Subject: bench robot for gluing wristband frames

Hello,

Our buyers assemble smart wristbands. Today an operator glues each frame by hand, and the bead wanders. We want a three-axis bench robot, on its own stand, that melts adhesive, draws a bead round each frame, then fetches the cover from a tray and sets it on the bead. We expect to sell 200 a year.

Frames are up to 40 x 27 mm, covers weigh under 50 g, and one load should hold at least 16 frames with their covers. The bead must repeat within 0.1 mm, and moves between stations should reach 0.7 m/s. Buyers change fixtures and add cameras, so allow 8 kg on the table and 2 kg on the head beside its tools.

The adhesive comes in 30 ml Luer-lock syringes, 25.3 mm in diameter and 118 mm long. It is worked at 110 to 160 °C, with air up to 6 bar, and should be ready 20 minutes after switch-on. The site gives a 230 V socket, of which we may draw 400 W, and a line computer with a 9-pin RS-232 lead. The room is clean and dry.

Everything, moving parts included, must stay within 1 x 1 m of floor. The work should lie 750 to 950 mm up. One person moves the whole thing across a flat floor, after which it must stand firm. Two people lift the machine off its stand, so 60 kg at most without it.

The buyer's cell provides the guarding. We need an emergency stop to EN ISO 13850, and the head must not drop when power fails.

We are a small machine-building shop. No single tool may cost more than about €3,000, and one fitter builds each machine without measuring it into line. Parts and labour should come to about €3,500.

Regards

The designer's answer:

**Getting both tools over every frame**

The fixture comes first, because it sets the travels. I draw three groups, each with six nests of 44 x 30 mm and two tray pockets: 18 frames a load on a 450 mm square. Needle and suction pads sit side by side on one head, 76 mm apart. A tool changer would save that offset but adds a station and a coupling to pay for.

Loose in its nest, a 40 mm frame could lie 2 mm off, twenty times what the bead may. So two side springs of 10 N push each frame against the right and rear walls. With a friction of 0.2, the other spring's pin and wall hold back 2·0.2·10 = 4 N, which leaves 6 to seat it. The nest's corners are rounded by 5 mm and would keep a square frame off the walls, so an 8 mm cutter frees them.

Both tools must serve every nest. The leftmost nest edge is at x = -193 mm and the needle is 40 mm right of the head's middle; the rightmost frame's middle is at 197 mm, 2 mm right of its nest's, and the pads are 36 mm left. So the head must run from -233 to 233 mm, and I give it ±235. Front to back the table moves 400 mm, which puts the needle anywhere within ±200 mm of the fixture's middle. Z gets 100 mm.

Something must move front to back: the table, or the whole bridge. A moving bridge needs less depth, but it needs a driven rail on each side and takes every cable along. A moving table needs one central drive and no moving cable. It sweeps 450 + 400 = 850 mm, and with the stop button in front the machine takes about 905 mm, inside the metre. An overhung arm loses too: its tip would droop over a reach that a bridge supports at both ends.

The bridge is a 600 mm beam, 100 x 75 mm, between two columns of 30 x 100 mm bolted outside the base. Sideways the columns are thin, so I check there. Both ends clamped, 248 mm free, I about 170,000 mm⁴: 24·69,000·170,000/248³ is about 18 kN/mm. The motor's full 168 N moves the beam 0.01 mm.

**Three axes from one set of drive parts**

A screw of 10 mm lead would turn at 4,800 rpm for 0.8 m/s, far beyond a stepper. A 20-tooth, 3 mm pitch pulley moves 60 mm a turn, so 800 rpm is enough. Servos would do it too, but the €3,500 decides for open-loop steppers and 15 mm belts, with one pulley, idler, tensioner and belt clamp design on all three axes. One newton metre gives 2π/0.06 = 105 N.

- **Y:** 1.6 Nm holds 168 N and leaves an estimated 67 N at 0.8 m/s. Table, fixture and 8 kg come to about 14.6 kg; less 10 N of friction, that is 3.9 m/s², so full speed takes 82 mm. An 80 N load on the fixture's rear edge, 275 mm behind the saddle's middle, lifts the front pair of guide blocks with 80·244/62 = 315 N. Size 15 blocks are rated in kilonewtons.
- **X:** the same motor moves about 9.2 kg at 6 m/s². If the pick-up presses with its full 136 N at 6 bar, 161 mm ahead of the rails, each of four size 12 blocks sees 136·161/64/2 = 171 N, of roughly 3.9 kN that it bears at rest.
- **Z:** 1.2 Nm leaves 75 N at 0.35 m/s against 47 N of weight with payload. The same press puts 13 Nm on two long blocks, rated at roughly 36 Nm each. Without payload it also lifts the head with 136 - 27 = 109 N, against 1.2·105 = 126 N that the motor holds at full current. A belt does not hold a load by itself, so this motor has a 2 Nm brake: 209 N against 47.

The laden table at full speed carries ½·14.6·0.8² = 4.7 J. Two polyurethane buffers of 80 N/mm stop it in 8 mm.

**Straight without measuring**

Castings would need patterns, and a welded base would need machining after welding. Extrusion dies should fit the tool limit, so base sides, fascia, columns, beam, Y bed and Z bed are 6063 profiles. One die serves both sides, because a length turned end for end is the other hand; the columns share one too. Rails lie against milled shoulders, and dowels locate the bridge, the cross members and what is bolted to each carriage. Each side has a hole and a slot for its column's dowels, so their spacing need not match exactly. The fitter pushes parts home and tightens.

Carriages and tool plates are milled from 6061. Covers, panels, motor box and control box are laser-cut sheet, bent where needed. None needs its own tool at 200 a year. The fixture is routed from phenolic laminate: a blank of 450 x 450 x 15 mm weighs about 4.1 kg, where aluminium would be 8.2 and cost the Y motor acceleration.

**Hot glue on a moving head**

The syringe stands in an aluminium sleeve with two 40 W cartridges. Mains heaters would put 230 V into a lead that flexes all day, so they run on 24 V. The sleeve weighs about 0.22 kg; with syringe and adhesive that is some 320 J/K, and 140 K at 80 W takes about ten minutes before losses. PTFE rings hold it in a phenolic jacket with 2 mm of air round it. A brass tip block keeps the needle hot to its last 3 mm.

At 6 bar the air cap is pushed up with 0.6·π/4·22.6² = 241 N. A swinging bail with a thumb screw holds it, so a syringe is changed by hand. Covers are flat and light, so suction beats a gripper, which would need room beside each part. Even at 0.1 bar of vacuum the two 16 mm pads hold 2·0.01·π/4·16² = 4 N, and a 50 g cover weighs 0.5. The pads ride on a bought air slide with 40 mm stroke, raised while the needle works.

**Power, cables, stopping**

One 350 W, 24 V supply draws about 350/0.88 = 398 W. Mains stays inside the base. The harness climbs the left column, runs behind the beam and reaches the head through a chain of 75 mm bend radius.

The emergency stop drops a latch: the brake bites and the syringe and pick-up vent at once, and a relay cuts the drivers 0.3 s later. Stopping the laden table in that time takes 14.6·0.8/0.3 = 39 N, which the motor has. A hold-up module feeds the Z driver for 50 ms after a power cut, while the brake needs 25.

**Stand, assembly, service**

The stand is welded from 40 x 40 x 2 mm tube, 730 mm square. Its top at 660 mm puts the fixture at 850. With the feet down, the castors hang 6 mm clear; wind the feet up and it rolls. The low front is open between two short stubs, for the operator's feet, and an 800 N step on a stub's end, 100 mm from the leg, bends it with 800·100/3,500 = 23 MPa, a tenth of S235's yield.

The base is built first, then the Y axis on its bed, floor plate with electrics, and fascia; then it goes on the stand. Next come left column, beam with its X axis, right column, Z unit, tools, table, control box and harness. The two decks slide in from behind and the rear panel shuts them in; they come out the same way for service. The Y motor leaves through a hatch in the floor, once the machine is off its stand.

**What holds and what is open**

Two changes asked for below, the pick-up's spring and the jacket's guard, are not yet in the model that follows; both must be in it before release.

- Load: met for the frames, 18 where 16 are asked; the nests leave 4 mm for the springs beside a 40 mm frame and 3 mm beside 27. Each of the six tray pockets, at least 44 mm wide and 134 long, has room for a tray of three covers, but the trays that keep them in place are the buyer's or still to be drawn; they aren't in the model.
- Speed: to be tested. The sums give 0.8 m/s with full payloads, but on estimated motor torque.
- Repeatability of 0.1 mm: to be tested, nests and axes alike, with frames of 40 x 27 mm. The springs' pins give way by 0.6 mm, so a frame under 39.4 x 26.4 lies loose, misses the 0.1 mm and needs a fixture cut to its size. A step is 0.3 mm, and 10 N of friction out of 168 shifts a motor by about 0.01 mm, but belt stretch comes on top.
- Table 8 kg: met by the sums above. Head 2 kg: met by the same sums; four M5 threads in the tool plate's left wing take a camera's bracket from behind. With 2 kg standing 100 mm off the plate, the upper pair, 50 mm above the lower, is pulled with 2·9.8·100/50 = 39 N.
- Syringe: met cold, with 25.3 mm in a 25.5 mm bore and, at 118 mm long, 0.5 mm under the needle's hub. At 160 °C its PPS grows by about 118·140·0.00005 = 0.8 mm, so the hot fit has to be worked out with the parts round it, and the tip block bored deeper if they touch. Air at 6 bar: to be tested. First the bail's two M4 threads in the hot phenolic must be calculated for the cap's 241 N and the thumb screw's pull. One line regulator feeds both syringe and pick-up; at 5 bar it would leave the syringe 1 short, so it is set to 6, and slide and valves are rated for 7. Whether all 6 reach the syringe through the panel's own regulator, turned fully up, is what the test must show. On its two 12 mm bores the pick-up then presses with 2·0.6·π/4·12² = 136 N, which the guides take easily. Holding 110 to 160 °C, and warm-up: to be tested.
- 400 W: to be measured, as the sum at full load leaves only 2 W. RS-232: met, with a 9-pin socket in the fascia.
- Floor: met, about 895 x 905 mm of the 1,000 x 1,000, with the head's tubes at the end of X and the table fully back.
- Work height: met, 850 mm between the 750 and 950 asked. Moving and standing: castors and feet provided, to be tried.
- Machine under 60 kg: met on estimate. I rate it at 52 kg plus 34 for the stand, which is what the pieces add up to; the first one gets weighed.
- Emergency stop and brake: to be tested. EN ISO 13850 also wants at least PL c; whether one latch and one relay reach that must be calculated before release. Power failure: missed. The brake is there to hold the head, but the vented pick-up has none and can sink through its 40 mm stroke, after an emergency stop too. A spring stronger than its weight must hold it up: with a cover that is about 0.3 kg, or 3 N, so the spring must pull with more, say 5 N, over the whole stroke. Where the spring hangs, clear of the tubes and the bail, is still to be worked out.
- €3,500 and the tool limit: not costed; quotes must settle both before release. Steppers, shared drive parts, profiles and sheet serve them; the 36 side springs do not.
- Building without measuring: to be tried on the first machine.

My trade-offs, and what they leave open: without encoders, lost steps show only at the next homing, and until then the bead can miss its 0.1 mm unseen. The work program must therefore home after each load and hold that load back if steps are missing. The reach has 2 mm to spare at each side. The needle can go 8 mm below the fixture's top, for touching off, so the work program must keep it clear. The jacket may reach 110 °C by my estimate, so I put a warning label on it. That is not enough where hands change the syringe: protection from burns is missed until the jacket and its lid get a guard with an air gap, over which the bail can still swing out and whose own warmth has to be tested. It must also reach down round the bare brass tip, which is at up to 160 °C. The syringe itself comes out at up to 160 °C, so it and its cap are handled only with heat-proof gloves. With the table fully forward, the rear 60 mm of the fixture still lies under the heater's line, so the work program must park the head at the right end for loading, where the needle stands 235 + 40 - 225 = 50 mm beside the fixture and the jacket, 35 mm in radius, 15 mm; its guard must fit into that, and the bail's screws already take 9. Guides have only wipers and covers, which suits a clean room and no worse.

design.py (build123d, millimetres) builds the pieces and their assembly, and ends with product, the parts list, where each made piece names the folder of its shop programs. Its other words: bodies: what moves as one, the first standing still; joins: how the copies of a body hold; joints: a tree, each at 0 in the pose drawn; stops: copies that meet at the end of a range; couples: gears, screws, belts and cables; cables: drawn only; order: each copy with the way it comes from, and how far; show: about six seconds of the product at work; slings: cloth or cord fast to two bodies; carries: the load of its use; yearly: how many are made in a year; spec: the ratings, loads, sizes and flows of such a product; drives: what moves each axis; tools: tool points with their payload. Part 1 of 5:

FILE: design.py
"""Bench cartesian robot that dispenses hot-melt adhesive and joins parts by suction, on its welded stand."""

import math
from collections import defaultdict
from contextlib import contextmanager
from types import SimpleNamespace

from build123d import *


UP, DOWN, FRONT, BACK, LEFT, RIGHT = (0, 0, 1), (0, 0, -1), (0, -1, 0), (0, 1, 0), (-1, 0, 0), (1, 0, 0)
BOTH = (-1, 1)


def grid(xs, ys, zs):
    return [(x, y, z) for x in xs for y in ys for z in zs]


def pair(half, middle=0):
    return (middle - half, middle + half)


def row(count, pitch, middle=0):
    return [middle + (k - (count - 1) / 2) * pitch for k in range(count)]


def polar(radius, degrees, z=0):
    return (radius * math.cos(math.radians(degrees)), radius * math.sin(math.radians(degrees)), z)


# ---------------------------------------------------------------- threads and stock
PITCH = {3: 0.5, 4: 0.7, 5: 0.8, 6: 1, 8: 1.25, 12: 1.75}
CORE = {3: 2.5, 4: 3.3, 5: 4.2, 6: 5, 8: 6.8}
CLEAR = {3: 3.4, 4: 4.5, 5: 5.5, 6: 6.6, 8: 9, 12: 13}
SINK = {3: 6, 4: 8, 5: 10, 6: 11, 8: 14}  # counterbores for ISO 4762 heads
CAP_HEAD = {3: (5.5, 2.5), 4: (7, 3), 5: (8.5, 4), 6: (10, 5), 8: (13, 6)}  # diameter, key
BUTTON_HEAD = {3: (5.7, 1.65, 2), 4: (7.6, 2.2, 2.5), 5: (9.5, 2.75, 3), 6: (10.5, 3.3, 4)}  # diameter, height, key
CLINCH = {3: (4.2, 6.3, 1.5), 4: (5.4, 7.9, 2)}  # self-clinching nuts: hole, body, height
STUD_D = 4  # self-clinching stud and its hole
SUNK_HEAD = 2.24  # ISO 10642, times the thread
SHEET, THICK_SHEET, THIN_PLATE, PLATE = 1.52, 1.9, 3.04, 6.35
BEND_R = 1.6
BEND = BEND_R + SHEET  # outside radius
EDGE_BREAK = 0.3  # cut edges that a hand meets
LEAD_IN, PRESS, SLIP = 0.5, -0.025, 0.02  # a reamed hole is this much under or over its dowel

# ---------------------------------------------------------------- stand
STAND, STAND_TOP = 730, 660
TUBE, TUBE_WALL, TUBE_R = 40, 2, 3
LEG_L, STUB_L = 555, 100
RAIL_L = STAND - 2 * TUBE
LEG_AT = (STAND - TUBE) / 2
FRAME_BOTTOM = STAND_TOP - SHEET - LEG_L
INNER_RAIL_AT = LEG_AT - STUB_L
EARTH_BOLT_Y, RIVET_NUT_D = -130, 9
STAND_EARTH_AT, BEARER_Y = (225, 310), 275
VENT_D = 4  # lets the air out of welded tubes
CORNER_PLATE = (70, 175)
CASTOR_AT, CASTOR_HOLES, CASTOR_TOP = (330, 240), (19, 35), 2
CASTOR_DROP, CASTOR_TRAIL, WHEEL_D, WHEEL_W = 61, 22, 60, 24
FOOT_D, FOOT_PAD, FOOT_H, FOOT_STEM = 76, 5, 27, 128

# ---------------------------------------------------------------- base; heights count from its underside
BASE_W, SIDE_L, BASE_H, RUBBER_FOOT_H = 600, 650, 110, 25
BASE = Pos(0, 0, STAND_TOP + RUBBER_FOOT_H)
SIDE_T = 20
INSIDE = BASE_W / 2 - SIDE_T
SLOT_H = (23, 97)
SLOT_MOUTH, SLOT_LIP, SLOT_W, SLOT_DEPTH = 8.2, 2.2, 16.5, 9  # T-slot 8
SIDE_PORT_H, CHEEK_SCREW_H = (43, 77), (36, 84)
LEDGE_W, LEDGE_T, LEDGE_H = 22, 6, 37  # carries the cross members
SILL_W, SILL_T = 16, 7  # takes the floor's screws
DECK_H, DECK_GROOVE, DECK_GRIP, DECK_PLAY = 105.5, 2.7, 5, 0.6
DECK_EARTH_AT, FILLER_DROP, FILLER_SCREW = (230, 305), 17, (30, 16)
CROSS_W, CROSS_T, CROSS_Y = 40, 20, 225
CROSS_SCREWS = [(x, y) for x in pair(INSIDE - LEDGE_W / 2) for y in pair(10)]
CROSS_DOWEL_X, CROSS_DOWEL_SUNK = pair(INSIDE - LEDGE_W / 2), 10
FLOOR_SCREW_X, FOOT_Y, FLOOR_SCREW_Y = INSIDE - SILL_W / 2, (-BEARER_Y, 310), 90  # the rear feet stand far back, under the bridge's weight
FASCIA_Y, NOSE_Y, UNDERCUT_H, NOSE_H, FASCIA_WALL = -355, -372, 47, (56, 73), 3
SLOPE_RUN = BASE_H - NOSE_H[1]  # 45 degrees
FASCIA_OUTLINE = [(-SIDE_L / 2, 0), (FASCIA_Y, 0), (FASCIA_Y, UNDERCUT_H), (NOSE_Y, NOSE_H[0]), (NOSE_Y, NOSE_H[1]), (NOSE_Y + SLOPE_RUN, BASE_H), (-SIDE_L / 2, BASE_H)]
FASCIA_PORTS = [(-350, 5), (-367, 65), (-331, 105)]
SLOPE = Plane(origin=(0, NOSE_Y + SLOPE_RUN / 2, NOSE_H[1] + SLOPE_RUN / 2), x_dir=RIGHT, z_dir=(0, -1, 1))
STOP_X, BUTTON_PITCH = 197, 45
BUTTON_X = [STOP_X + k * BUTTON_PITCH for k in (-2, -1, 1)]
STOP_D, BUTTON_D = 22, 16
ROCKER_AT, ROCKER_CUT = (197, FASCIA_Y, 24), (28, 22)  # KCD4 cut-out
DSUB_AT, DSUB_SHELL, DSUB_CUT, DSUB_HOLES = (-213, FASCIA_Y, 22), (19.3, 10.7), (20, 11.4), 12.5  # DE-9, IEC 60807-3
CHEEK_LAP = 15
CHEEK_SCREW_Y = -SIDE_L / 2 + CHEEK_LAP / 2
STRIP_L = 515
HARNESS_Y, HARNESS_H, HARNESS_SLOT = 296, 60, (42, 26)  # way into the left column
WAYS = {  # cable ways that take a grommet: cut-out, corner radius, wall
    "Column": ((36, 20), 8, 8), "Box": ((32, 50), 8, SHEET + 4), "Tray": ((60, 56), 8, SHEET), "Shelf": ((48, 38), 5, SHEET), "Motor": ((30, 36), 8, SHEET)}

# Electrics on the floor plate and rear panel
SUPPLY_AT, SUPPLY, SUPPLY_HOLES = (180, -60), (115, 215, 30), (25, 75)
DRIVER_X, DRIVER_Y, DRIVER, DRIVER_HOLES = -215, row(3, 128), (75.5, 118, 34), 56
BOARD_AT, BOARD, BOARD_R, BOARD_HOLES, STANDOFF_H = (-10, -30), (110, 150, 1.6), 2, (50, 70), 8
BOARD_PLUGS = {  # on the board, from its middle
    "Z step": (-46, -40), "X step": (-46, -20), "Y step": (-46, 0), "fan": (-46, 30), "air": (-46, 45),
    "X home": (-36, 64), "Z home": (-23, 64), "brake": (-11, 64), "slide": (0, 64), "vacuum": (11, 64), "dose": (22, 64), "Y home": (34, 64),
    "relay": (46, 45), "power": (46, 25), "pendant": (46, -30),
    "serial": (-30, -64), "slide up": (-18, -64), "home": (-6, -64), "pause": (6, -64), "stop": (18, -64), "start": (30, -64)}
RELAY_AT, RELAY_HOLES = (150, 150), 30
TERMINAL_AT, TERMINAL_HOLES = (150, 280), 33
HEATER_FUSE_AT, HEATER_FUSE_HOLES = (78, 290), 24
HOLD_UP_AT, HOLD_UP_HOLES = (-80, -182), 31
EARTH_AT, REAR_EARTH_AT, FASCIA_EARTH_AT = (225, 275), (165, 30), (240, -338)
PENDANT_PLUG_AT, HATCH, HATCH_WAY, HATCH_SCREW_X = (248, 40), (96, 76), 64, 40
INTAKE_Y = -280
FAN_AT, FAN, FAN_HOLES = (-150, 55), (60, 15), 25
INLET_AT, INLET_CUT, INLET_HOLES = (200, 65), (27.5, 31.5), 18  # IEC 60320 C14 with fuse

# ---------------------------------------------------------------- columns and beam
COLUMN_T, COLUMN_W, COLUMN_H, COLUMN_Y = 30, 100, 445, 275
COLUMN_INNER, COLUMN_OUTER, COLUMN_END, COLUMN_WEB = 8, 4, 6, 3  # walls
COLUMN_BOLT_Y, COLUMN_BOSS = 31, (16, 9)  # the boss on the web takes the hook's thread
COLUMN_DOWEL_H, BEAM_DOWEL, BRIDGE_DOWEL_SUNK = (37, 83), (31, 3), 7  # two dowels at each of the bridge's four joints
DOWEL_SLOT_L = 7.5  # in the base's sides, for each column's second dowel
COLUMN_FRONT = COLUMN_Y - COLUMN_W / 2
BEAM_H = COLUMN_H - 50  # height of its middle

# ---------------------------------------------------------------- parts that all three axes share
# Each axis has a frame of its own: x along the travel toward the motor, z out of the bed's floor.
WEB, CARRIAGE_Z, CARRIAGE_T = 6, 31, 10
MOTOR, MOTOR_HOLES, MOTOR_PILOT, MOTOR_FLANGE, SHAFT_D, SHAFT_L, SHAFT_FLAT = 56.4, 23.57, 38.1, 5, 8, 24, 3.5  # NEMA 23
PULLEY_TEETH, BELT_PITCH, PULLEY_R, BELT_BACK, BELT_W, BELT_Z = 20, 3, 9.17, 1.23, 15, 8  # HTD 3M
FEED_PER_TURN = PULLEY_TEETH * BELT_PITCH
WHEEL_Z, IDLER_L, IDLER_FLANGE = 6.6, 18, 23
BEARING = (5, 13, 4)  # 695
BEARING_SEAT = BEARING[1] - 0.012  # N7
TENSIONER, TENSIONER_TAIL, TENSIONER_SCREW_Y, TENSIONER_SLOT = (32, 40, 6), 20, 15.5, 6
PILLAR, SHIM_T, IDLER_SCREW_L = (6.5, 18), 0.5, 20
STRAP_Z = WHEEL_Z + IDLER_L + SHIM_T
STRAP_SCREWS = grid([PILLAR[0] / 2 - TENSIONER_TAIL], pair(4.5), [STRAP_Z])
POST_TEETH, GROOVE = 8, (2, 1.2)
POST_L = (POST_TEETH + 1) * BELT_PITCH - GROOVE[0]  # it ends where the belt's next teeth begin
POST_BACK, POST_Z, POST_SCREWS = -2, 1.5, grid(pair(4.5), [3], [0])
CLAMP_SCREW_X, CLAMP_SCREW_Z = 9.5, (5.5, 25.7)
BUFFER_D, BUFFER_H, BUFFER_STUD, BUFFERS = 12, 20, 8, [(y, 35) for y in pair(8)]
STOP_SLEEVE_D, STOP_SLEEVE_H, OVERTRAVEL = 14, 11, 3
DATUM = (3, 2)  # width and height of the shoulders that line up rails and blocks
TOOTHED_T = 0.5
FLAG_L, FLAG_Y, FLAG_DROP, FLAG_FOOT, FLAG_SCREWS = 18, -17.5, 25.5, 14.5, grid(pair(4.5), [-7.5], [0])
SENSOR_Y, SENSOR_SCREWS, SENSOR_WAY_D = -17.8, grid([-7], pair(4), [0]), 12
HEAD_SINK = {3: 3, 4: 4.4, 5: 5.4}

# Rail: width, height, pitch, screw, grip, screw length. Block: width, underside, top, holes across, tapped depth.
RAIL_12 = SimpleNamespace(w=12, h=8, pitch=25, m=3, grip=3.5, screw=10, block_w=27, under=3, top=13, across=10, tapped=3.5)  # MGN12
RAIL_15 = SimpleNamespace(w=15, h=12.5, pitch=60, m=4, grip=7.2, screw=16, block_w=34, under=4.5, top=24, across=13, tapped=6)  # EG15

TABLE_Y, HEAD_X, SLIDE_H = -60, -38, 488
SADDLE_AHEAD = 50
Y_FLOOR_H, X_FLOOR_Y, Z_FLOOR_Y, Z_MIDDLE_H = 81, 269, 204, 476
Y_AXIS = SimpleNamespace(
    name="Y", frame=BASE * Plane(origin=(0, 0, Y_FLOOR_H), x_dir=BACK, z_dir=UP).location, ends=(-300, 315), at=TABLE_Y - SADDLE_AHEAD, travel=(-170, 230),
    motor=280, idler=-275, jack=-310, post=0, guide=RAIL_15, gauge=35, rail_l=580, rail_at=15, every=1, blocks=pair(31), block_l=56.8, along=13, datum_l=100, speed=800, torque=1.6, running=0.4)
X_AXIS = SimpleNamespace(
    name="X", frame=BASE * Plane(origin=(0, X_FLOOR_Y, BEAM_H), x_dir=RIGHT, z_dir=FRONT).location, ends=pair(BASE_W / 2), at=HEAD_X, travel=pair(235),
    motor=270, idler=-273, jack=-BASE_W / 2 - COLUMN_INNER, post=0, guide=RAIL_12, gauge=32, rail_l=595, rail_at=0, every=2, blocks=pair(35), block_l=34.7, along=7.5, datum_l=80, speed=800, torque=1.6, running=0.4)
Z_END_T = 8
Z_AXIS = SimpleNamespace(
    name="Z", frame=BASE * Plane(origin=(HEAD_X, Z_FLOOR_Y, Z_MIDDLE_H), x_dir=UP, z_dir=FRONT).location, ends=pair(129), at=SLIDE_H - Z_MIDDLE_H, travel=(-80, 20),
    motor=97, idler=-104, jack=-129 - Z_END_T, post=25, guide=RAIL_12, gauge=32, rail_l=200, rail_at=-20, every=1, blocks=(0,), block_l=45.4, along=10, datum_l=32, speed=350, torque=1.2, running=0.6)
for ax in (Y_AXIS, X_AXIS, Z_AXIS):
    ax.seat = CARRIAGE_Z - ax.guide.top
    ax.rail_holes = row(math.ceil(ax.rail_l / ax.guide.pitch), ax.guide.pitch)
    ax.rail_screws = grid([ax.rail_at + x for x in ax.rail_holes[::ax.every]], pair(ax.gauge), [ax.seat])
    ax.block_screws = [(b + x, g + y) for b in ax.blocks for g in pair(ax.gauge) for x in pair(ax.along) for y in pair(ax.guide.across)]
    ax.motor_screws = grid(pair(MOTOR_HOLES, ax.motor), pair(MOTOR_HOLES), [-WEB])
    ax.sensor = (ax.travel[1] + ax.post + FLAG_L / 2 - 1, SENSOR_Y, 0)
    ax.sensor_lead = (ax.sensor[0] - 24, SENSOR_Y, 0)
    ax.carriage = ax.frame * Pos(ax.at, 0, CARRIAGE_Z)
Z_STOPS = [(end + Z_AXIS.post + way * (POST_L / 2 + OVERTRAVEL + STOP_SLEEVE_D / 2), 0, 0) for end, way in zip(Z_AXIS.travel, BOTH)]
MOTOR_L, Z_MOTOR_L, BRAKE_L = 64, 56, 30

# ---------------------------------------------------------------- Y axis
Y_BED_HALF, Y_LEG, Y_RIM_IN, Y_PORT = 57, (45, -24), 53.5, (51, -4)
Y_BLOCK_T, Y_COVER_HALF, Y_COVER_Z, Y_COVER_LIP, Y_COVER_APRON = 10, 52.5, 51, 8.5, 21
Y_COVER_SCREW, Y_SPINE_Z = (42, 39), Y_COVER_Z - SHEET - PLATE
BUFFER_SPACER_L = 45  # brings the front buffers to the end of the travel
SADDLE_L, SADDLE_CHEEK, SADDLE_H = 120, (55, 65), 30
TABLE, TABLE_T = 360, 8
SADDLE_SCREWS, SADDLE_DOWELS = grid(pair(45), pair(sum(SADDLE_CHEEK) / 2), [SADDLE_H]), grid([0], pair(sum(SADDLE_CHEEK) / 2), [SADDLE_H])
FIXTURE, FIXTURE_T, NEST_GROUP = 450, 15, 150
FIXTURE_SCREWS = grid(pair(158), [0], [0])
FIXTURE_DOWELS, FIXTURE_HOLE, FIXTURE_SLOT = grid([70], pair(169), [0]), (6.03, 8), 9  # off the middle, so that it goes on one way only
TRAY_X, TRAY_Y, TRAY_HEAD, TRAY_TAIL, TRAY_DEPTH = -28, (76, 135, 210), 54, 44, 4
NEST_X, NEST_Y, NEST, NEST_EAR, NEST_DEPTH, NEST_R = (-28, 38), (29, 97), (44, 30), (14, 14), 6, 5
WORK, NEST_RELIEF, SIDE_SPRING, SPRING_BEND = (40, 27), 8, (6, 7, 3, 4), 0.6  # the largest frame; a spring's body and pin, each with its length, and how far the frame bends the pin
WORK_AT = [(n - w) / 2 for n, w in zip(NEST, WORK)]  # the springs push the frame into the nest's right rear corner
SPRING_AT = [n / 2 - w - SIDE_SPRING[2] / 2 + SPRING_BEND for n, w in zip(NEST, WORK)]
TABLE_FRAME = BASE * Pos(0, TABLE_Y, Y_FLOOR_H + CARRIAGE_Z + SADDLE_H)

# ---------------------------------------------------------------- X and Z axes
BED_HALF, RIM_IN, RIB_IN, COVER_HALF = 50, 47.5, 26, 37
BEAM_FRONT, BEAM_BACK, BEAM_DUCT = X_FLOOR_Y - COLUMN_FRONT, -31, 30
BEAM_PORT_Y, BEAM_PORT_Z = 41, (9, -23)
X_COVER_L, X_COVER_SCREWS = 644, (315, 14)
X_CARRIAGE_L, X_CHEEK_L, X_CHEEK, X_CHEEK_H = 105, 46, (38.5, 45.5), X_FLOOR_Y - Z_FLOOR_Y - WEB - CARRIAGE_Z
X_NOTCH = (BUFFER_H - (BASE_W / 2 - X_AXIS.travel[1] - OVERTRAVEL - X_CARRIAGE_L / 2), 36)  # room for the buffers
X_CHEEK_SCREWS, X_CHEEK_DOWELS = grid(pair(16), pair(sum(X_CHEEK) / 2), [X_CHEEK_H]), grid([0], pair(sum(X_CHEEK) / 2), [X_CHEEK_H])
TRAY_L, TRAY_W, TRAY_DROP, TRAY_LIP = 596, 58, 94, 14
TRAY_SCREWS = grid(row(3, 210, -10), pair(35), [BEAM_BACK])
CHAIN_Y, CHAIN_W, CHAIN_H, CHAIN_R, CHAIN_PITCH, CHAIN_END = 329, 40, 18, 75, 20, 30
CHAIN_FIXED_X, CHAIN_LOOP_X, CHAIN_MOVING_X, CHAIN_SCREW_Y = -210, 140, HEAD_X + 18, 14
Z_RIM, Z_PORT_Y, Z_PORT_Z = 30, 42, (0, 12)
Z_COVER_Z, Z_COVER_LIP, Z_COVER_SCREW_Y = 48, 7.5, 14.5
Z_SLIDE_L, Z_CHEEK_IN, Z_SLIDE_H = 76, 38, 25
Z_SLIDE_SCREWS = grid(pair(17), pair(44), [Z_SLIDE_H])
Z_SLIDE_DOWELS = grid([-29], pair(44), [Z_SLIDE_H])
MOTOR_BOX_HALF, MOTOR_BOX_D, MOTOR_BOX_X, MOTOR_BOX_TAB = 33, 92, 11, 14
MOTOR_BOX_BACK = -WEB - MOTOR_BOX_D
MOTOR_BOX_SCREW_Y, MOTOR_BOX_LIP = 20, 16
CHAIN_BRACKET_L = 60
Z_TOP = Z_AXIS.frame * Plane(origin=(Z_AXIS.ends[1] + Z_END_T, 0, 0), x_dir=FRONT, z_dir=RIGHT).location  # top of the Z unit, axes as the product's
MANIFOLD_AT, MANIFOLD, MANIFOLD_HOLES = (11, 23), (40, 44, 18), 27
VALVE_X, VALVE_W, VALVE_H, VALVE_L, VALVE_PORTS = pair(9.5), 18, 27, 38, pair(8)
VALVE_SCREWS = [(-6, -15), (6, 15)]
DOSE_VALVE_SCREWS = [(y, 9) for y in pair(12)]
FILTER_AT, EJECTOR_AT, INLINE_TAB = (-22, -38), (32, -38), 13

# ---------------------------------------------------------------- tools; their frame lies on the back of the tool plate, level with the Z slide's middle
Z_PLATE_T, Z_PLATE_Z = 10, (-113, 27)
TOOL_FRAME = BASE * Pos(HEAD_X, Z_FLOOR_Y - CARRIAGE_Z - Z_SLIDE_H - Z_PLATE_T, SLIDE_H)
TOOL_T, TOOL_HALF, TOOL_NECK, TOOL_TOP, TOOL_SHOULDER, TOOL_BOTTOM = 8, 82, 50, -37, 18, -208
TOOL_SCREWS, TOOL_DOWELS = grid(pair(30), [0], (-47, -72)), grid(pair(17), [0], [-45])
HEATER_AT = (40, -58, -218)  # middle of the jacket's underside
HEATER = TOOL_FRAME * Pos(HEATER_AT)
JACKET_D, JACKET_H, JACKET_BORE, JACKET_FLOOR, JACKET_FLAT, JACKET_CHAMFER = 70, 87, 52, 7, 33, 7
JACKET_SCREW_X, JACKET_SCREW_SINK = pair(8), 3
JACKET_SCREW_Z, JACKET_LEAD, WINDOW_Z, WINDOW = (25, 60), (35, 79), 51, (26, 5)
JACKET_HOLE, KEY_Z, KEY_HOLE = 36, 26, (5.5, 4)  # the sleeve's nose and its key have air all round
SLEEVE_D, SLEEVE_TOP, SLEEVE_BORE, SLEEVE_FLOOR, SLEEVE_MOUTH = 48, 75, 25.5, 0.5, (2.8, 15)
SLEEVE_NOSE, NOSE_END, SLEEVE_SEAT, SLEEVE_NECK = 30, (22, -7), (40, 15), (30, 84)  # seat and neck
CARTRIDGE_R, CARTRIDGE_L, PROBE_L, CARTRIDGE_UNDER, FUSE_D = 18.5, 40, 30, 0.04, 6
CARTRIDGE_AT, PROBE_AT, FUSE_AT, SLEEVE_EARTH_AT, CARTRIDGE_LOCK_Z = (75, 255), -15, 165, 120, 66
BUSH_D, BUSH_FOOT, NECK_D, NECK_L, NECK_LAP, HOT_PLAY = (42, 48), (51.7, 3), (26.4, 33), 9, 3, 0.05  # PTFE between sleeve and jacket
SPRING_WASHER, SPRING_GAP = (26.5, 32.5, 0.35), 1.5  # 3 high when free
TIP_THREAD, TIP_H, TIP_FLATS, TIP_HEX = 16, 18, 17, 3.5  # M16 x 1
LID_T, LID_BOSS, LID_NECK, LID_SCREWS = 4, (46, 8), (32, 7), [polar(30.5, a) for a in (60, 180 + 20, 300 + 20)]
LID_BORE, LID_RECESS = 26, (39, 3.5)
SYRINGE_D, SYRINGE_BORE, SYRINGE_L, SYRINGE_FLANGE = 25.3, 22.6, 118, (32, 2)  # 30 ml barrel
LUER_D, LUER_COLLAR, LUER_PROUD = 4, (8, 10.5), 2.1  # Luer lock, ISO 80369-7
SYRINGE_TOP = JACKET_H + LID_T + LID_BOSS[1] + LID_NECK[1] + SYRINGE_FLANGE[1]
LUER_Z, NEEDLE_Z, PISTON_Z = SYRINGE_TOP - SYRINGE_L, -21, -28  # the piston stands on 30 ml
CAP_PLUG, CAP_BODY, CAP_BOSS, CAP_PORT_Z, O_RING = 9, (27, 15), (11, 24), 8.5, (19, 2)
GLAND_M, GLAND_FLATS, GLAND_H, GLAND_STUD, GLAND_KNEE, LEAD_D = 8, 11, 12, 6, 8, 4
BAIL_Z, BAIL_HALF, BAIL_T, BAIL_W, BAIL_H, BAIL_BAR = 79, 41, 5.9, 12, 87, 11
HOLDER_W, HOLDER_Z, HOLDER_SCREWS = 80, (10, 75), [(x, z) for x in pair(33) for z in (24, 68)]
HOLDER_T = -HEATER_AT[1] - TOOL_T - JACKET_FLAT
JUNCTION, JUNCTION_Z, JUNCTION_LID, JUNCTION_WALL = (29, 38, 28), 50, 3, 3
JUNCTION_SCREWS, JUNCTION_POCKET_Y, PLUG_X = [(-8, z) for z in pair(8)], -24, 20
JUNCTION_FLOOR = 6  # takes a gland's thread
PICK_AT, PICK_STROKE = (-36, -TOOL_T, -160), 40  # back of the air slide, at its lower end
PICK = TOOL_FRAME * Pos(PICK_AT)
PICK_BODY, PICK_TABLE, PICK_END_T, PICK_SCREW_Z, PICK_ROD = (44, 24, 65), (36, 10, 62), 5, (12, 42), (11, -12)
BAR_T, BAR_X, BAR_W, BAR_SCREWS = 10, (-42, 22), 18, grid(pair(8), [-23], [0])
STEM_X, STEM_Y, BAR_INLET_X, PASSAGE_Z = pair(10), -46, -31, 4
BAR = PICK * Pos(0, 0, -PICK_STROKE - PICK_END_T - BAR_T)

# ---------------------------------------------------------------- control box and pendant
BOX_W, BOX_D, BOX_H, BOX_Z = 95, 110, 260, 183
BOX = BASE * Pos(-BASE_W / 2 - COLUMN_T, COLUMN_FRONT, BOX_Z)  # its front lower corner on the column
CONTROLLER_Z, GAUGE_Z, TOGGLE_Z, REGULATOR_Z = 188, 135, 90, 54
CONTROLLER_CUT, GAUGE_D, REGULATOR_D = 45, 40, 30  # 1/16 DIN cut-out
BOX_SCREWS = [(y, z) for y in (20, 84) for z in (14, 250)]
BOX_STRIP_AT, BOX_EARTH_AT = (52, 228), (-30, 247)
SSR_Y, SSR_Z, SSR_HOLES = 72, 122, 23.8
BOX_WAY = (HARNESS_Y - COLUMN_FRONT, 56)
REGULATOR_PORTS = ((-10, -7), (-12, 10), (12.5, -11))  # in, gauge, out
LID_SCREW_X, LID_FLANGE, BOX_LID_SCREWS = -BOX_W + 10, 17, (160, 235)
AIR_FILTER_AT, AIR_FILTER_HOLES, AIR_WAY_D = (-BOX_W / 2, 90), 26, 20
HOOK_H, HOOK_D, HOOK_REACH, HOOK_R, HOOK_ANGLE, HOOK_TIP, HOOK_THREAD = 403, 5, 18, 8, 35, 16, 10
PENDANT_TOP, PENDANT_L, PENDANT_W, PENDANT_GRIP, PENDANT_BACK, PENDANT_FRONT, PENDANT_EYE = -12, 186, 100, 84, 12, 18, 14


# ================================================================ features
def aim(spot, out):
    return Plane(origin=spot, z_dir=out).location


def block(xs, ys, zs, mode=Mode.ADD):
    """A box between the given limits."""
    with Locations(tuple(sum(v) / 2 for v in (xs, ys, zs))):
        Box(*(abs(v[1] - v[0]) for v in (xs, ys, zs)), mode=mode)


def boss(spots, out, d, height, mode=Mode.ADD):
    """Cylinders that stand on the spots."""
    with Locations(*(aim(s, out) for s in spots)):
        Cylinder(d / 2, height, align=(Align.CENTER, Align.CENTER, Align.MIN), mode=mode)


def drill(spots, out, d, depth):
    """Holes into the face whose normal is out."""
    with Locations(*(aim(s, out) for s in spots)):
        Cylinder(d / 2, depth, align=(Align.CENTER, Align.CENTER, Align.MAX), mode=Mode.SUBTRACT)


def thread(spots, out, m, depth):
    """Threads through a wall, or in a hole that goes on."""
    drill(spots, out, m, depth)


def tap(spots, out, m, depth):
    """Blind threads, with the core drilled three pitches deeper."""
    thread(spots, out, m, depth)
    drill(spots, out, CORE[m], depth + 3 * PITCH[m])


def clinch_holes(spots, out, m, depth=SHEET):
    drill(spots, out, CLINCH[m][0], depth)


def cable_way(plane, spot, name, depth=SHEET):
    window(plane, [spot], *WAYS[name][:2], depth)


def lead_in(spots, out, d, size=LEAD_IN):
    with Locations(*(aim(s, out) for s in spots)):
        Cone(d / 2, d / 2 + size, size, align=(Align.CENTER, Align.CENTER, Align.MAX), mode=Mode.SUBTRACT)


def counterbore(spots, out, m, depth, sink):
    drill(spots, out, CLEAR[m], depth)
    drill(spots, out, SINK[m], sink)


def countersink(spots, out, m, depth):
    drill(spots, out, CLEAR[m], depth)
    lead_in(spots, out, CLEAR[m], (SUNK_HEAD * m - CLEAR[m]) / 2)


def blind_holes(spots, out, d, depth):
    """Holes that end in the drill's point."""
    drill(spots, out, d, depth)
    with Locations(*(aim(s, out) * Pos(0, 0, -depth) for s in spots)):
        Cone(0, d / 2, 0.3 * d, align=(Align.CENTER, Align.CENTER, Align.MAX), mode=Mode.SUBTRACT)


def dowel_holes(spots, out, d, depth, blind=False):
    (blind_holes if blind else drill)(spots, out, d, depth)
    lead_in(spots, out, d, 0.3)


def pad(plane, spots, size, r, amount, mode=Mode.ADD):
    """Rounded rectangles on a plane, raised or, with a negative amount, sunk."""
    with BuildSketch(plane) as outline:
        with Locations(*spots):
            if 2 * r >= min(size):
                SlotOverall(max(size), min(size), rotation=90 * (size[1] > size[0]))
            else:
                RectangleRounded(*size, r)
    extrude(outline.sketch, amount=amount, dir=plane.z_dir, mode=mode)


def window(plane, spots, size, r, depth):
    pad(plane, spots, size, r, -depth, Mode.SUBTRACT)


def hexagon(z, flats, height, mode=Mode.ADD):
    with BuildSketch(Plane.XY.offset(z)) as outline:
        RegularPolygon(flats / 2, 6, major_radius=False)
    extrude(outline.sketch, amount=height, mode=mode)


def turned(profile):
    """Revolves (radius, z) points about z."""
    with BuildSketch(Plane.XZ) as half:
        Polygon(*profile, align=None)
    revolve(half.sketch, Axis.Z)


def strip(xs, ys, mode=Mode.ADD):
    """A rectangle of a sketch, between the given limits."""
    with Locations((sum(xs) / 2, sum(ys) / 2)):
        Rectangle(abs(xs[1] - xs[0]), abs(ys[1] - ys[0]), mode=mode)


def flange(a, b, out, up, height, wider=0.0):
    """A right-angle flange of sheet. Its bend begins at the line a to b on the outer face and leaves toward out; the leg rises along up."""
    a, along = Vector(a), Vector(b) - Vector(a)
    plane = Plane(origin=a, x_dir=out, z_dir=Vector(out).cross(Vector(up)))
    with BuildSketch(plane) as bend:
        with Locations((0, BEND)):
            Circle(BEND)
            Circle(BEND_R, mode=Mode.SUBTRACT)
        Rectangle(BEND, BEND, align=Align.MIN, mode=Mode.INTERSECT)
    extrude(bend.sketch, amount=along.length, dir=along.normalized())
    with BuildSketch(Plane(origin=a - along.normalized() * wider, x_dir=out, z_dir=plane.z_dir)) as leg:
        strip((BEND_R, BEND), (BEND, height))
    extrude(leg.sketch, amount=along.length + 2 * wider, dir=along.normalized())


def sheet_edges(sheet, t=SHEET, shortest=20):
    """The long edges round a flat or folded sheet and round its cut-outs, on both of its sides."""
    sides = sheet.faces().filter_by(lambda f: f.area > t * f.outer_wire().length / 2)
    edges = [e for f in sides for e in f.edges()]
    return [e for e in edges if edges.count(e) == 1 and e.length > shortest]


def break_edges(edges):
    """Brushed by hand before coating, on pieces that are too large for the tumbler."""
    chamfer(edges, EDGE_BREAK)


def moved(spots, by):
    return [tuple(p + q for p, q in zip(s, by)) for s in spots]


def seen_from(frame, source, spots):
    """Spots of one frame in the coordinates of another."""
    return [tuple(round(v, 6) for v in (frame.inverse() * source * Pos(s)).position) for s in spots]


# ================================================================ stand
def stand_tube(length, vents=()):
    """Square tube along x about its middle; the vents lie in its underside."""
    with BuildPart() as tube:
        with BuildSketch(Plane.YZ):
            RectangleRounded(TUBE, TUBE, TUBE_R)
            RectangleRounded(TUBE - 2 * TUBE_WALL, TUBE - 2 * TUBE_WALL, TUBE_R - TUBE_WALL, mode=Mode.SUBTRACT)
        extrude(amount=length / 2, both=True)
        if vents:
            drill(grid(vents, [0], [-TUBE / 2]), DOWN, VENT_D, TUBE_WALL)
    return tube.part


def make_stand_leg():
    return stand_tube(LEG_L)


def make_stand_rail():
    return stand_tube(RAIL_L, [0])


def make_stand_stub():
    return stand_tube(STUB_L, [0])


def make_earthing_rail():
    with BuildPart() as rail:
        add(make_stand_rail())
        drill([(EARTH_BOLT_Y, -TUBE / 2, 0)], FRONT, RIVET_NUT_D, TUBE_WALL)
    return rail.part


def make_stub_cap():
    with BuildPart() as cap:
        pad(Plane.XY, [(0, 0)], (TUBE - 1, TUBE - 1), TUBE_R, SHEET)
    return cap.part


def make_stand_top():
    with BuildPart() as top:
        pad(Plane.XY, [(0, 0)], (STAND, STAND), TUBE_R, SHEET)
        drill([(*STAND_EARTH_AT, 0)], DOWN, CLEAR[4], SHEET)
        break_edges(sheet_edges(top))
    return top.part


def make_corner_plate():
    """Takes a foot, at the origin, and a castor. Turned over, it serves the opposite hand."""
    with BuildPart() as plate:
        pad(Plane.XY.offset(-PLATE / 2), [tuple((TUBE - v) / 2 for v in CORNER_PLATE)], CORNER_PLATE, TUBE_R, PLATE)
        Hole(CLEAR[12] / 2)
        thread(grid(*(pair(h, at - LEG_AT) for h, at in zip(CASTOR_HOLES, CASTOR_AT)), [PLATE / 2]), UP, 6, PLATE)
    return plate.part


# ================================================================ base
def side_section(hand):
    """Across x and z, from the outer face; hand is 1 on the right."""
    inward = lambda *depths: tuple(-hand * d for d in depths)
    with BuildSketch() as section:
        strip(inward(0, SIDE_T), (0, BASE_H))
        fillet(section.vertices().group_by(Axis.X)[-1 if hand > 0 else 0], 1)
        strip(inward(SIDE_T, SIDE_T + LEDGE_W), (LEDGE_H - LEDGE_T, LEDGE_H))
        strip(inward(SIDE_T, SIDE_T + SILL_W), (THIN_PLATE, THIN_PLATE + SILL_T))
        strip(inward(SIDE_T - DECK_GRIP, SIDE_T), (DECK_H, DECK_H + DECK_GROOVE), Mode.SUBTRACT)
        for h in SLOT_H:
            strip(inward(0, SLOT_LIP), pair(SLOT_MOUTH / 2, h), Mode.SUBTRACT)
            strip(inward(SLOT_LIP, SLOT_DEPTH), pair(SLOT_W / 2, h), Mode.SUBTRACT)
        for depths, heights in (((3, 17), (48, 72)), ((12, 17), (14, 32)), ((12, 17), (87, 103)), ((3, 17), (3, 11))):  # hollows
            with Locations((sum(inward(*depths)) / 2, sum(heights) / 2)):
                RectangleRounded(depths[1] - depths[0], heights[1] - heights[0], 1.5, mode=Mode.SUBTRACT)
        with Locations(*((-hand * SIDE_T / 2, h) for h in SIDE_PORT_H)):
            Circle(CORE[5] / 2, mode=Mode.SUBTRACT)
    return section.sketch


def base_side(hand):
    edge = hand * BASE_W / 2
    with BuildPart() as side:
        with BuildSketch(Plane.XZ):
            add(side_section(hand))
        extrude(amount=SIDE_L / 2, both=True)
        thread([(x - edge, y + c, LEDGE_H) for x, y in CROSS_SCREWS if x * hand > 0 for c in pair(CROSS_Y)], UP, 5, LEDGE_T)
        thread(grid([hand * FLOOR_SCREW_X - edge], FOOT_Y + pair(FLOOR_SCREW_Y), [THIN_PLATE]), DOWN, 5, SILL_T)
        dowel_holes(grid([CROSS_DOWEL_X[hand > 0] - edge], pair(CROSS_Y), [LEDGE_H]), UP, 4 + SLIP, LEDGE_T)
        hole, slot = (Vector(0, COLUMN_Y + y, z) for y, z in COLUMN_DOWELS)  # the hole places the column; the slot, which points at the hole, sets it upright
        dowel_holes([hole], (hand, 0, 0), 6 + SLIP, BRIDGE_DOWEL_SUNK + 1, blind=True)
        window(Plane(origin=slot, x_dir=slot - hole, z_dir=(hand, 0, 0)), [(0, 0)], (DOWEL_SLOT_L, 6 + SLIP), (6 + SLIP) / 2, BRIDGE_DOWEL_SUNK + 1)
        tap(grid([0], [CHEEK_SCREW_Y], CHEEK_SCREW_H), (hand, 0, 0), 4, 9)
        thread(grid([-hand * SIDE_T / 2], [SIDE_L / 2], SIDE_PORT_H), BACK, 5, 12)
        if hand < 0:
            window(Plane.YZ.offset(SIDE_T), [(HARNESS_Y, HARNESS_H)], HARNESS_SLOT, 11, SIDE_T)
    return side.part


def make_right_side():
    return base_side(1)


def make_left_side():
    return base_side(-1)


CROSS_FRAMES = [BASE * Location((0, way * CROSS_Y, LEDGE_H), 180 * (way < 0)) for way in BOTH]
LEDGE_DOWELS, Y_BED_DOWEL = grid(CROSS_DOWEL_X, [0], [0]), [(Y_PORT[0], 0, CROSS_T)]


def make_cross_member():
    """The two lie opposite ways round, so that their dowels meet the Y bed across its diagonal and hold the base square."""
    with BuildPart() as bar:
        block(pair(INSIDE - 0.5), pair(CROSS_W / 2), (0, CROSS_T))
        drill([(x, y, CROSS_T) for x, y in CROSS_SCREWS], UP, CLEAR[5], CROSS_T)
        drill(grid(pair(Y_PORT[0]), pair(10), [CROSS_T]), UP, CLEAR[5], CROSS_T)
        dowel_holes(LEDGE_DOWELS, DOWN, 4 + PRESS, CROSS_DOWEL_SUNK + 1, blind=True)
        dowel_holes(Y_BED_DOWEL, UP, 4 + PRESS, CROSS_DOWEL_SUNK + 1, blind=True)
    return bar.part


def floor_spots(at, xs, ys, z=THIN_PLATE):
    return grid([at[0] + x for x in xs], [at[1] + y for y in ys], [z])


FLOOR_SCREWS, FOOT_SCREWS = grid(pair(FLOOR_SCREW_X), pair(FLOOR_SCREW_Y), [0]), grid(pair(FLOOR_SCREW_X), FOOT_Y, [0])
SUPPLY_SCREWS = floor_spots(SUPPLY_AT, *map(pair, SUPPLY_HOLES), 0)
DRIVER_SCREWS = [s for y in DRIVER_Y for s in floor_spots((DRIVER_X, y), [0], pair(DRIVER_HOLES))]
BOARD_SCREWS = floor_spots(BOARD_AT, *map(pair, BOARD_HOLES))
FLOOR_UNITS = {"Stop relay": (RELAY_AT, RELAY_HOLES), "Terminal strip": (TERMINAL_AT, TERMINAL_HOLES), "Heater fuse": (HEATER_FUSE_AT, HEATER_FUSE_HOLES), "Hold-up module": (HOLD_UP_AT, HOLD_UP_HOLES)}
UNIT_SCREWS = [s for at, holes in FLOOR_UNITS.values() for s in floor_spots(at, pair(holes), [0])]
HATCH_SCREWS = grid(pair(HATCH_SCREW_X), [Y_AXIS.motor], [0])


def make_floor_plate():
    with BuildPart() as floor:
        pad(Plane.XY, [(0, 0)], (2 * INSIDE - 0.6, SIDE_L - 0.6), 2, THIN_PLATE)
        drill(FLOOR_SCREWS + FOOT_SCREWS, DOWN, CLEAR[5], THIN_PLATE)
        drill(SUPPLY_SCREWS + [(*EARTH_AT, 0)], DOWN, CLEAR[4], THIN_PLATE)
        clinch_holes(DRIVER_SCREWS + UNIT_SCREWS, UP, 4, THIN_PLATE)
        thread(HATCH_SCREWS, DOWN, 3, THIN_PLATE)
        window(Plane.XY.offset(THIN_PLATE), [(0, Y_AXIS.motor)], (HATCH_WAY, HATCH_WAY), 4, THIN_PLATE)
        thread(BOARD_SCREWS, UP, 3, THIN_PLATE)
        window(Plane.XY.offset(THIN_PLATE), [(x, INTAKE_Y) for x in row(14, 12, 100)], (5, 50), 2.5, THIN_PLATE)
    return floor.part


def make_motor_hatch():
    """The Y motor, with its pulley, comes out through the floor here."""
    with BuildPart() as hatch:
        pad(Plane.XY, [(0, Y_AXIS.motor)], HATCH, 4, -SHEET)
        drill(HATCH_SCREWS, UP, CLEAR[3], SHEET)
    return hatch.part


def fascia_section():
    """Across y and z."""
    with BuildSketch() as section:
        Polygon(*FASCIA_OUTLINE[::-1], align=None)
        fillet(section.vertices().filter_by(lambda v: v.X < -SIDE_L / 2 - 1 and v.Y != UNDERCUT_H), 1.5)
        with BuildSketch(mode=Mode.SUBTRACT):
            Polygon((0, BASE_H), *FASCIA_OUTLINE[-2:0:-1], (0, 0), align=None)
            offset(amount=-FASCIA_WALL, kind=Kind.INTERSECTION)
        with Locations(*FASCIA_PORTS):
            Circle(4)
            Circle(CORE[3] / 2, mode=Mode.SUBTRACT)
    return section.sketch


def make_fascia():
    front = Plane.XZ.offset(-FASCIA_Y)
    with BuildPart() as fascia:
        with BuildSketch(Plane.YZ):
            add(fascia_section())
        extrude(amount=BASE_W / 2, both=True)
        for hand in BOTH:
            thread([(hand * BASE_W / 2, y, z) for y, z in FASCIA_PORTS], (hand, 0, 0), 3, 10)
        drill([SLOPE.from_local_coords((x, 0)) for x in BUTTON_X], SLOPE.z_dir, BUTTON_D + 0.5, FASCIA_WALL + 1)
        drill([SLOPE.from_local_coords((STOP_X, 0))], SLOPE.z_dir, STOP_D + 0.5, FASCIA_WALL + 1)
        window(front, [ROCKER_AT[::2]], ROCKER_CUT, 1.6, FASCIA_WALL)
        window(front, [DSUB_AT[::2]], DSUB_CUT, 2, FASCIA_WALL)
        thread(grid(pair(DSUB_HOLES, DSUB_AT[0]), [FASCIA_Y], [DSUB_AT[2]]), FRONT, 3, FASCIA_WALL)
        drill([(*FASCIA_EARTH_AT, 0)], DOWN, CLEAR[4], FASCIA_WALL)
    return fascia.part


def make_fascia_cheek():
    with BuildPart() as cheek:
        with BuildSketch(Plane.YZ):
            back = -SIDE_L / 2 + CHEEK_LAP
            Polygon((back, BASE_H), *FASCIA_OUTLINE[-2:0:-1], (back, 0), align=None)
            fillet(vertices(), 1.5)
            with Locations(*FASCIA_PORTS):
                Circle(CLEAR[3] / 2, mode=Mode.SUBTRACT)
            with Locations(*((CHEEK_SCREW_Y, h) for h in CHEEK_SCREW_H)):
                Circle(CLEAR[4] / 2, mode=Mode.SUBTRACT)
        extrude(amount=SHEET / 2, both=True)
    return cheek.part


def make_deck():
    """The right deck; turned over, it is the left one. With the rear panel off it slides out backward and lays the electrics open."""
    with BuildPart() as deck:
        block((Y_BED_HALF + DECK_PLAY, INSIDE + DECK_GRIP - DECK_PLAY), pair(SIDE_L / 2 - DECK_PLAY), pair(THICK_SHEET / 2))
        drill([(*DECK_EARTH_AT, THICK_SHEET / 2)], UP, STUD_D, THICK_SHEET)  # for the flush earth stud
    return deck.part


FILLER_SCREWS = grid([Y_BLOCK_T], pair(FILLER_SCREW[0]), [FILLER_SCREW[1]])


def make_deck_filler():
    """Closes the gap between the decks ahead of the Y axis. It lies on the front end block, in that block's frame."""
    x, z = Y_BLOCK_T + BEND, DECK_H + THICK_SHEET - Y_FLOOR_H
    with BuildPart() as filler:
        block((x, SIDE_L / 2 + Y_AXIS.ends[0] - DECK_PLAY), pair(Y_BED_HALF), (z - SHEET, z))
        flange((x, -Y_BED_HALF, z), (x, Y_BED_HALF, z), LEFT, DOWN, FILLER_DROP)
        drill(FILLER_SCREWS, LEFT, CLEAR[3], SHEET)
    return filler.part


REAR_SCREWS = grid(pair(BASE_W / 2 - SIDE_T / 2), [SHEET], SIDE_PORT_H)
FAN_SCREWS = grid(pair(FAN_HOLES, FAN_AT[0]), [SHEET], pair(FAN_HOLES, FAN_AT[1]))
INLET_SCREWS = grid(pair(INLET_HOLES, INLET_AT[0]), [SHEET], [INLET_AT[1]])


def make_rear_panel():
    with BuildPart() as panel:
        pad(Plane.XZ, [(0, BASE_H / 2)], (BASE_W, BASE_H), 1.5, -SHEET)
        drill(REAR_SCREWS, BACK, CLEAR[5], SHEET)
        drill(FAN_SCREWS, BACK, CLEAR[4], SHEET)
        clinch_holes(INLET_SCREWS, BACK, 3)
        for (x, z), d in ((REAR_EARTH_AT, CLEAR[4]), (PENDANT_PLUG_AT, 12.2)):
            drill([(x, SHEET, z)], BACK, d, SHEET)
        window(Plane.XZ, [INLET_AT], INLET_CUT, 2, SHEET)
        for z in row(7, 7):
            window(Plane.XZ, [(FAN_AT[0], FAN_AT[1] + z)], (round(2 * math.sqrt(27**2 - z * z)), 4), 2, SHEET)
        break_edges(sheet_edges(panel))
    return panel.part


# ================================================================ drive parts of all axes
def rail_seat(ax, stock):
    """In a bed's section: a rail's seat and the shoulder that it is pushed against, with stock on both."""
    edge = ax.gauge + ax.guide.w / 2
    strip((edge - ax.guide.w, edge), (0, ax.seat + stock))
    strip((edge - stock, edge + DATUM[0]), (0, ax.seat + DATUM[1]))


def block_datum(ax):
    """Under a carriage: the edge that the blocks of one rail are pushed against. Those of the other rail find their place."""
    edge = ax.gauge - ax.guide.block_w / 2
    block(pair(ax.datum_l / 2), (edge - DATUM[0], edge), (-DATUM[1], 0))


def bed_holes(ax):
    """What an axis needs in its bed: rails, motor, tensioner and home sensor."""
    if ax.guide is RAIL_15:
        thread(ax.rail_screws, UP, ax.guide.m, ax.seat + WEB)
    else:
        tap(ax.rail_screws, UP, ax.guide.m, 8)
    drill([(ax.motor, 0, -WEB)], DOWN, MOTOR_PILOT + 0.05, WEB)
    lead_in([(ax.motor, 0, -WEB)], DOWN, MOTOR_PILOT + 0.05)
    thread(ax.motor_screws, DOWN, 4, WEB)
    thread(grid([ax.idler], pair(TENSIONER_SCREW_Y), [0]), UP, 4, WEB)
    thread(moved(SENSOR_SCREWS, ax.sensor), UP, 3, WEB)
    drill([ax.sensor_lead], UP, SENSOR_WAY_D, WEB)


def carriage_holes(ax, height, cheek):
    """Screws into the guide blocks and the belt post, and the threads for the flag."""
    m = ax.guide.m
    for x, y in ax.block_screws:
        top = height if cheek[0] < abs(y) + SINK[m] / 2 and abs(x) - SINK[m] / 2 < cheek[1] else CARRIAGE_T
        counterbore([(x, y, top)], UP, m, top, top - CARRIAGE_T + HEAD_SINK[m])
    counterbore(moved(POST_SCREWS, (ax.post, 0, CARRIAGE_T)), UP, 4, CARRIAGE_T, HEAD_SINK[4])
    thread(moved(FLAG_SCREWS, (ax.post, 0, 0)), DOWN, 3, CARRIAGE_T)


def make_belt_post():
    """Stands inside the belt's loop; each tooth that lies on it has its groove."""
    with BuildPart() as post:
        block(pair(POST_L / 2), (POST_BACK, PULLEY_R), (POST_Z, CARRIAGE_Z))
        for x in row(POST_TEETH, BELT_PITCH):
            block(pair(GROOVE[0] / 2, x), (PULLEY_R - GROOVE[1], PULLEY_R), (POST_Z, CARRIAGE_Z), Mode.SUBTRACT)
        thread(grid(pair(CLAMP_SCREW_X), [POST_BACK], CLAMP_SCREW_Z), FRONT, 3, PULLEY_R - POST_BACK)
        tap(moved(POST_SCREWS, (0, 0, CARRIAGE_Z)), UP, 4, 8)
    return post.part


def make_pressure_plate():
    with BuildPart() as plate:
        pad(Plane.XZ, [(0, sum(CLAMP_SCREW_Z) / 2)], (POST_L + 2, 29), 2, -THICK_SHEET)
        drill(grid(pair(CLAMP_SCREW_X), [0], CLAMP_SCREW_Z), FRONT, CLEAR[3], THICK_SHEET)
    return plate.part


def make_home_flag():
    with BuildPart() as flag:
        block(pair(FLAG_L / 2), (FLAG_Y + BEND, FLAG_Y + FLAG_FOOT), (-SHEET, 0))
        flange((-FLAG_L / 2, FLAG_Y + BEND, 0), (FLAG_L / 2, FLAG_Y + BEND, 0), FRONT, DOWN, FLAG_DROP)
        drill(FLAG_SCREWS, UP, CLEAR[3], SHEET)
    return flag.part

def make_tensioner():
    """The idler stands at the origin; the pillar behind it carries the strap."""
    length, width, t = TENSIONER
    with BuildPart() as slide:
        pad(Plane.XY, [(length / 2 - TENSIONER_TAIL, 0)], (length, width), 2, t)
        block((-TENSIONER_TAIL, PILLAR[0] - TENSIONER_TAIL), pair(PILLAR[1] / 2), (t, STRAP_Z))
        tap(STRAP_SCREWS, UP, 3, 8)
        boss([(0, 0, t)], UP, 7.5, WHEEL_Z - t)  # bears on the inner ring only
        thread([(0, 0, WHEEL_Z)], UP, 4, WHEEL_Z)
        window(Plane.XY.offset(t), [(0, y) for y in pair(TENSIONER_SCREW_Y)], (CLEAR[4] + TENSIONER_SLOT, CLEAR[4]), CLEAR[4] / 2, t)
        tap([(-TENSIONER_TAIL, 0, t / 2)], LEFT, 3, 14.5)
    return slide.part


def make_idler_strap():
    """Holds the top of the idler's screw, which so bears the belt between two supports."""
    tail, nose = TENSIONER_TAIL + 1, 7
    with BuildPart() as strap:
        pad(Plane.XY.offset(STRAP_Z), [((nose - tail) / 2, 0)], (tail + nose, PILLAR[1]), 3, THICK_SHEET)
        drill(STRAP_SCREWS, DOWN, CLEAR[3], THICK_SHEET)
        drill([(0, 0, STRAP_Z)], DOWN, BEARING[0] + 0.2, THICK_SHEET)
    return strap.part


IDLER_WAIST, IDLER_LIP = 11, 1


def make_idler():
    seat, depth, rim, c = BEARING_SEAT / 2, BEARING[2], IDLER_FLANGE / 2, 0.3
    half = [(IDLER_WAIST / 2, depth), (seat, depth), (seat, c), (seat + c, 0), (rim, 0), (rim, IDLER_LIP), (PULLEY_R, IDLER_LIP)]
    with BuildPart() as idler:
        turned(half + [(r, IDLER_L - z) for r, z in half[::-1]])
    return idler.part


# ================================================================ Y axis
def y_bed_section(stock=0.0):
    """Across y and z of the axis; stock is left on the rail seats and under the legs."""
    deck = DECK_H - Y_FLOOR_H
    with BuildSketch() as section:
        strip((0, Y_BED_HALF), (-WEB, 0))
        strip((Y_LEG[0], Y_BED_HALF), (Y_LEG[1] - stock, 0))
        rail_seat(Y_AXIS, stock)
        strip((Y_RIM_IN, Y_BED_HALF), (0, BASE_H - Y_FLOOR_H))
        strip((Y_BED_HALF, Y_BED_HALF + DECK_GRIP), (deck - 3, BASE_H - Y_FLOOR_H))
        strip((Y_BED_HALF, Y_BED_HALF + DECK_GRIP), (deck, deck + DECK_GROOVE), Mode.SUBTRACT)
        with Locations(Y_PORT):
            Circle(CORE[5] / 2, mode=Mode.SUBTRACT)
        mirror(about=Plane.YZ)
    return section.sketch


def make_y_bed():
    with BuildPart() as bed:
        with BuildSketch(Plane.YZ.offset(Y_AXIS.ends[0])):
            add(y_bed_section())
        extrude(amount=Y_AXIS.ends[1] - Y_AXIS.ends[0])
        bed_holes(Y_AXIS)
        tap(grid([c + x for c in pair(CROSS_Y) for x in pair(10)], pair(Y_PORT[0]), [Y_LEG[1]]), DOWN, 5, 12)
        dowel_holes([s for frame in CROSS_FRAMES for s in seen_from(Y_AXIS.frame, frame, Y_BED_DOWEL)], DOWN, 4 + SLIP, 7.5)
        for end, way in zip(Y_AXIS.ends, BOTH):
            thread(grid([end], pair(Y_PORT[0]), [Y_PORT[1]]), (way, 0, 0), 5, 14)
    return bed.part


def make_y_end_block():
    """x = 0 lies on the bed's end."""
    with BuildPart() as end:
        with BuildSketch(Plane.YZ) as outline:
            strip(pair(Y_BED_HALF), (Y_LEG[1], BASE_H - Y_FLOOR_H))
            strip(pair(Y_COVER_HALF - BEND - 0.4), (0, Y_SPINE_Z))
            fillet(outline.vertices().filter_by(lambda v: v.Y == BASE_H - Y_FLOOR_H and abs(v.X) < Y_COVER_HALF), 5)
        extrude(amount=Y_BLOCK_T)
        counterbore(grid([Y_BLOCK_T], pair(Y_PORT[0]), [Y_PORT[1]]), RIGHT, 5, Y_BLOCK_T, HEAD_SINK[5])
        drill([(Y_BLOCK_T, 0, TENSIONER[2] / 2)], RIGHT, CLEAR[3], Y_BLOCK_T)
        thread(grid([Y_BLOCK_T], pair(Y_COVER_SCREW[0]), [Y_COVER_SCREW[1]]) + FILLER_SCREWS, RIGHT, 3, Y_BLOCK_T)
        thread([(0, y, z) for y, z in BUFFERS], LEFT, 4, Y_BLOCK_T)
    return end.part


Y_COVER_ENDS = (Y_AXIS.ends[0] - Y_BLOCK_T - SHEET, Y_AXIS.ends[1] + Y_BLOCK_T + SHEET)


def make_y_cover():
    x0, x1, y, z = Y_COVER_ENDS[0] + BEND, Y_COVER_ENDS[1] - BEND, Y_COVER_HALF - BEND, Y_COVER_Z
    with BuildPart() as cover:
        block((x0, x1), pair(y), (z - SHEET, z))
        for way, x, end in zip(BOTH, (x0, x1), Y_COVER_ENDS):
            flange((x0, way * y, z), (x1, way * y, z), (0, way, 0), DOWN, Y_COVER_LIP)
            flange((x, -y, z), (x, y, z), (way, 0, 0), DOWN, Y_COVER_APRON, wider=2.5)
            drill(grid([end], pair(Y_COVER_SCREW[0]), [Y_COVER_SCREW[1]]), (way, 0, 0), CLEAR[3], SHEET)
        break_edges(sheet_edges(cover, shortest=12))
    return cover.part


def make_y_cover_spine():
    """Bonded under the cover and lying on the end blocks, it bears a hand that leans there."""
    with BuildPart() as spine:
        pad(Plane.XY.offset(Y_SPINE_Z), [(sum(Y_COVER_ENDS) / 2, 0)], (Y_COVER_ENDS[1] - Y_COVER_ENDS[0] - 2 * BEND - 1, 2 * (Y_COVER_HALF - BEND) - 1), 3, PLATE)
    return spine.part


def make_saddle():
    with BuildPart() as saddle:
        block(pair(SADDLE_L / 2), pair(SADDLE_CHEEK[1]), (0, SADDLE_H))
        block(pair(SADDLE_L / 2), pair(SADDLE_CHEEK[0]), (CARRIAGE_T, SADDLE_H), Mode.SUBTRACT)
        block_datum(Y_AXIS)
        carriage_holes(Y_AXIS, SADDLE_H, (SADDLE_CHEEK[0], SADDLE_L / 2))
        tap(SADDLE_SCREWS, UP, 5, 11)
        dowel_holes(SADDLE_DOWELS, UP, 4 + PRESS, 9.5)
    return saddle.part


TABLE_SCREWS, TABLE_DOWELS = (moved(seen_from(TABLE_FRAME, Y_AXIS.carriage, s), (0, 0, TABLE_T)) for s in (SADDLE_SCREWS, SADDLE_DOWELS))


def make_table_plate():
    with BuildPart() as table:
        pad(Plane.XY, [(0, 0)], (TABLE, TABLE), 10, TABLE_T)
        top = Plane.XY.offset(TABLE_T)
        window(top, [(x, y) for x in pair(118) for y in pair(90)], (80, 136), 10, TABLE_T)
        window(top, [(0, 118)], (110, 80), 10, TABLE_T)
        window(top, [(0, -118)], (80, 80), 10, TABLE_T)
        countersink(TABLE_SCREWS, UP, 5, TABLE_T)
        dowel_holes(TABLE_DOWELS, UP, 4 + SLIP, TABLE_T)
        dowel_holes(moved(FIXTURE_DOWELS, (0, 0, TABLE_T)), UP, 6 + PRESS, TABLE_T)
        thread(FIXTURE_SCREWS, DOWN, 6, TABLE_T)
    return table.part


NESTS = [(g + x + NEST_EAR[0] / 2, side * y) for g in row(3, NEST_GROUP) for x, y in ((NEST_X[0], NEST_Y[0]), (NEST_X[1], NEST_Y[0]), (NEST_X[1], NEST_Y[1])) for side in BOTH]
SIDE_SPRINGS = [(x + i, y + j, FIXTURE_T - NEST_DEPTH) for x, y in NESTS for i, j in ((SPRING_AT[0], 0), (0, SPRING_AT[1]))]
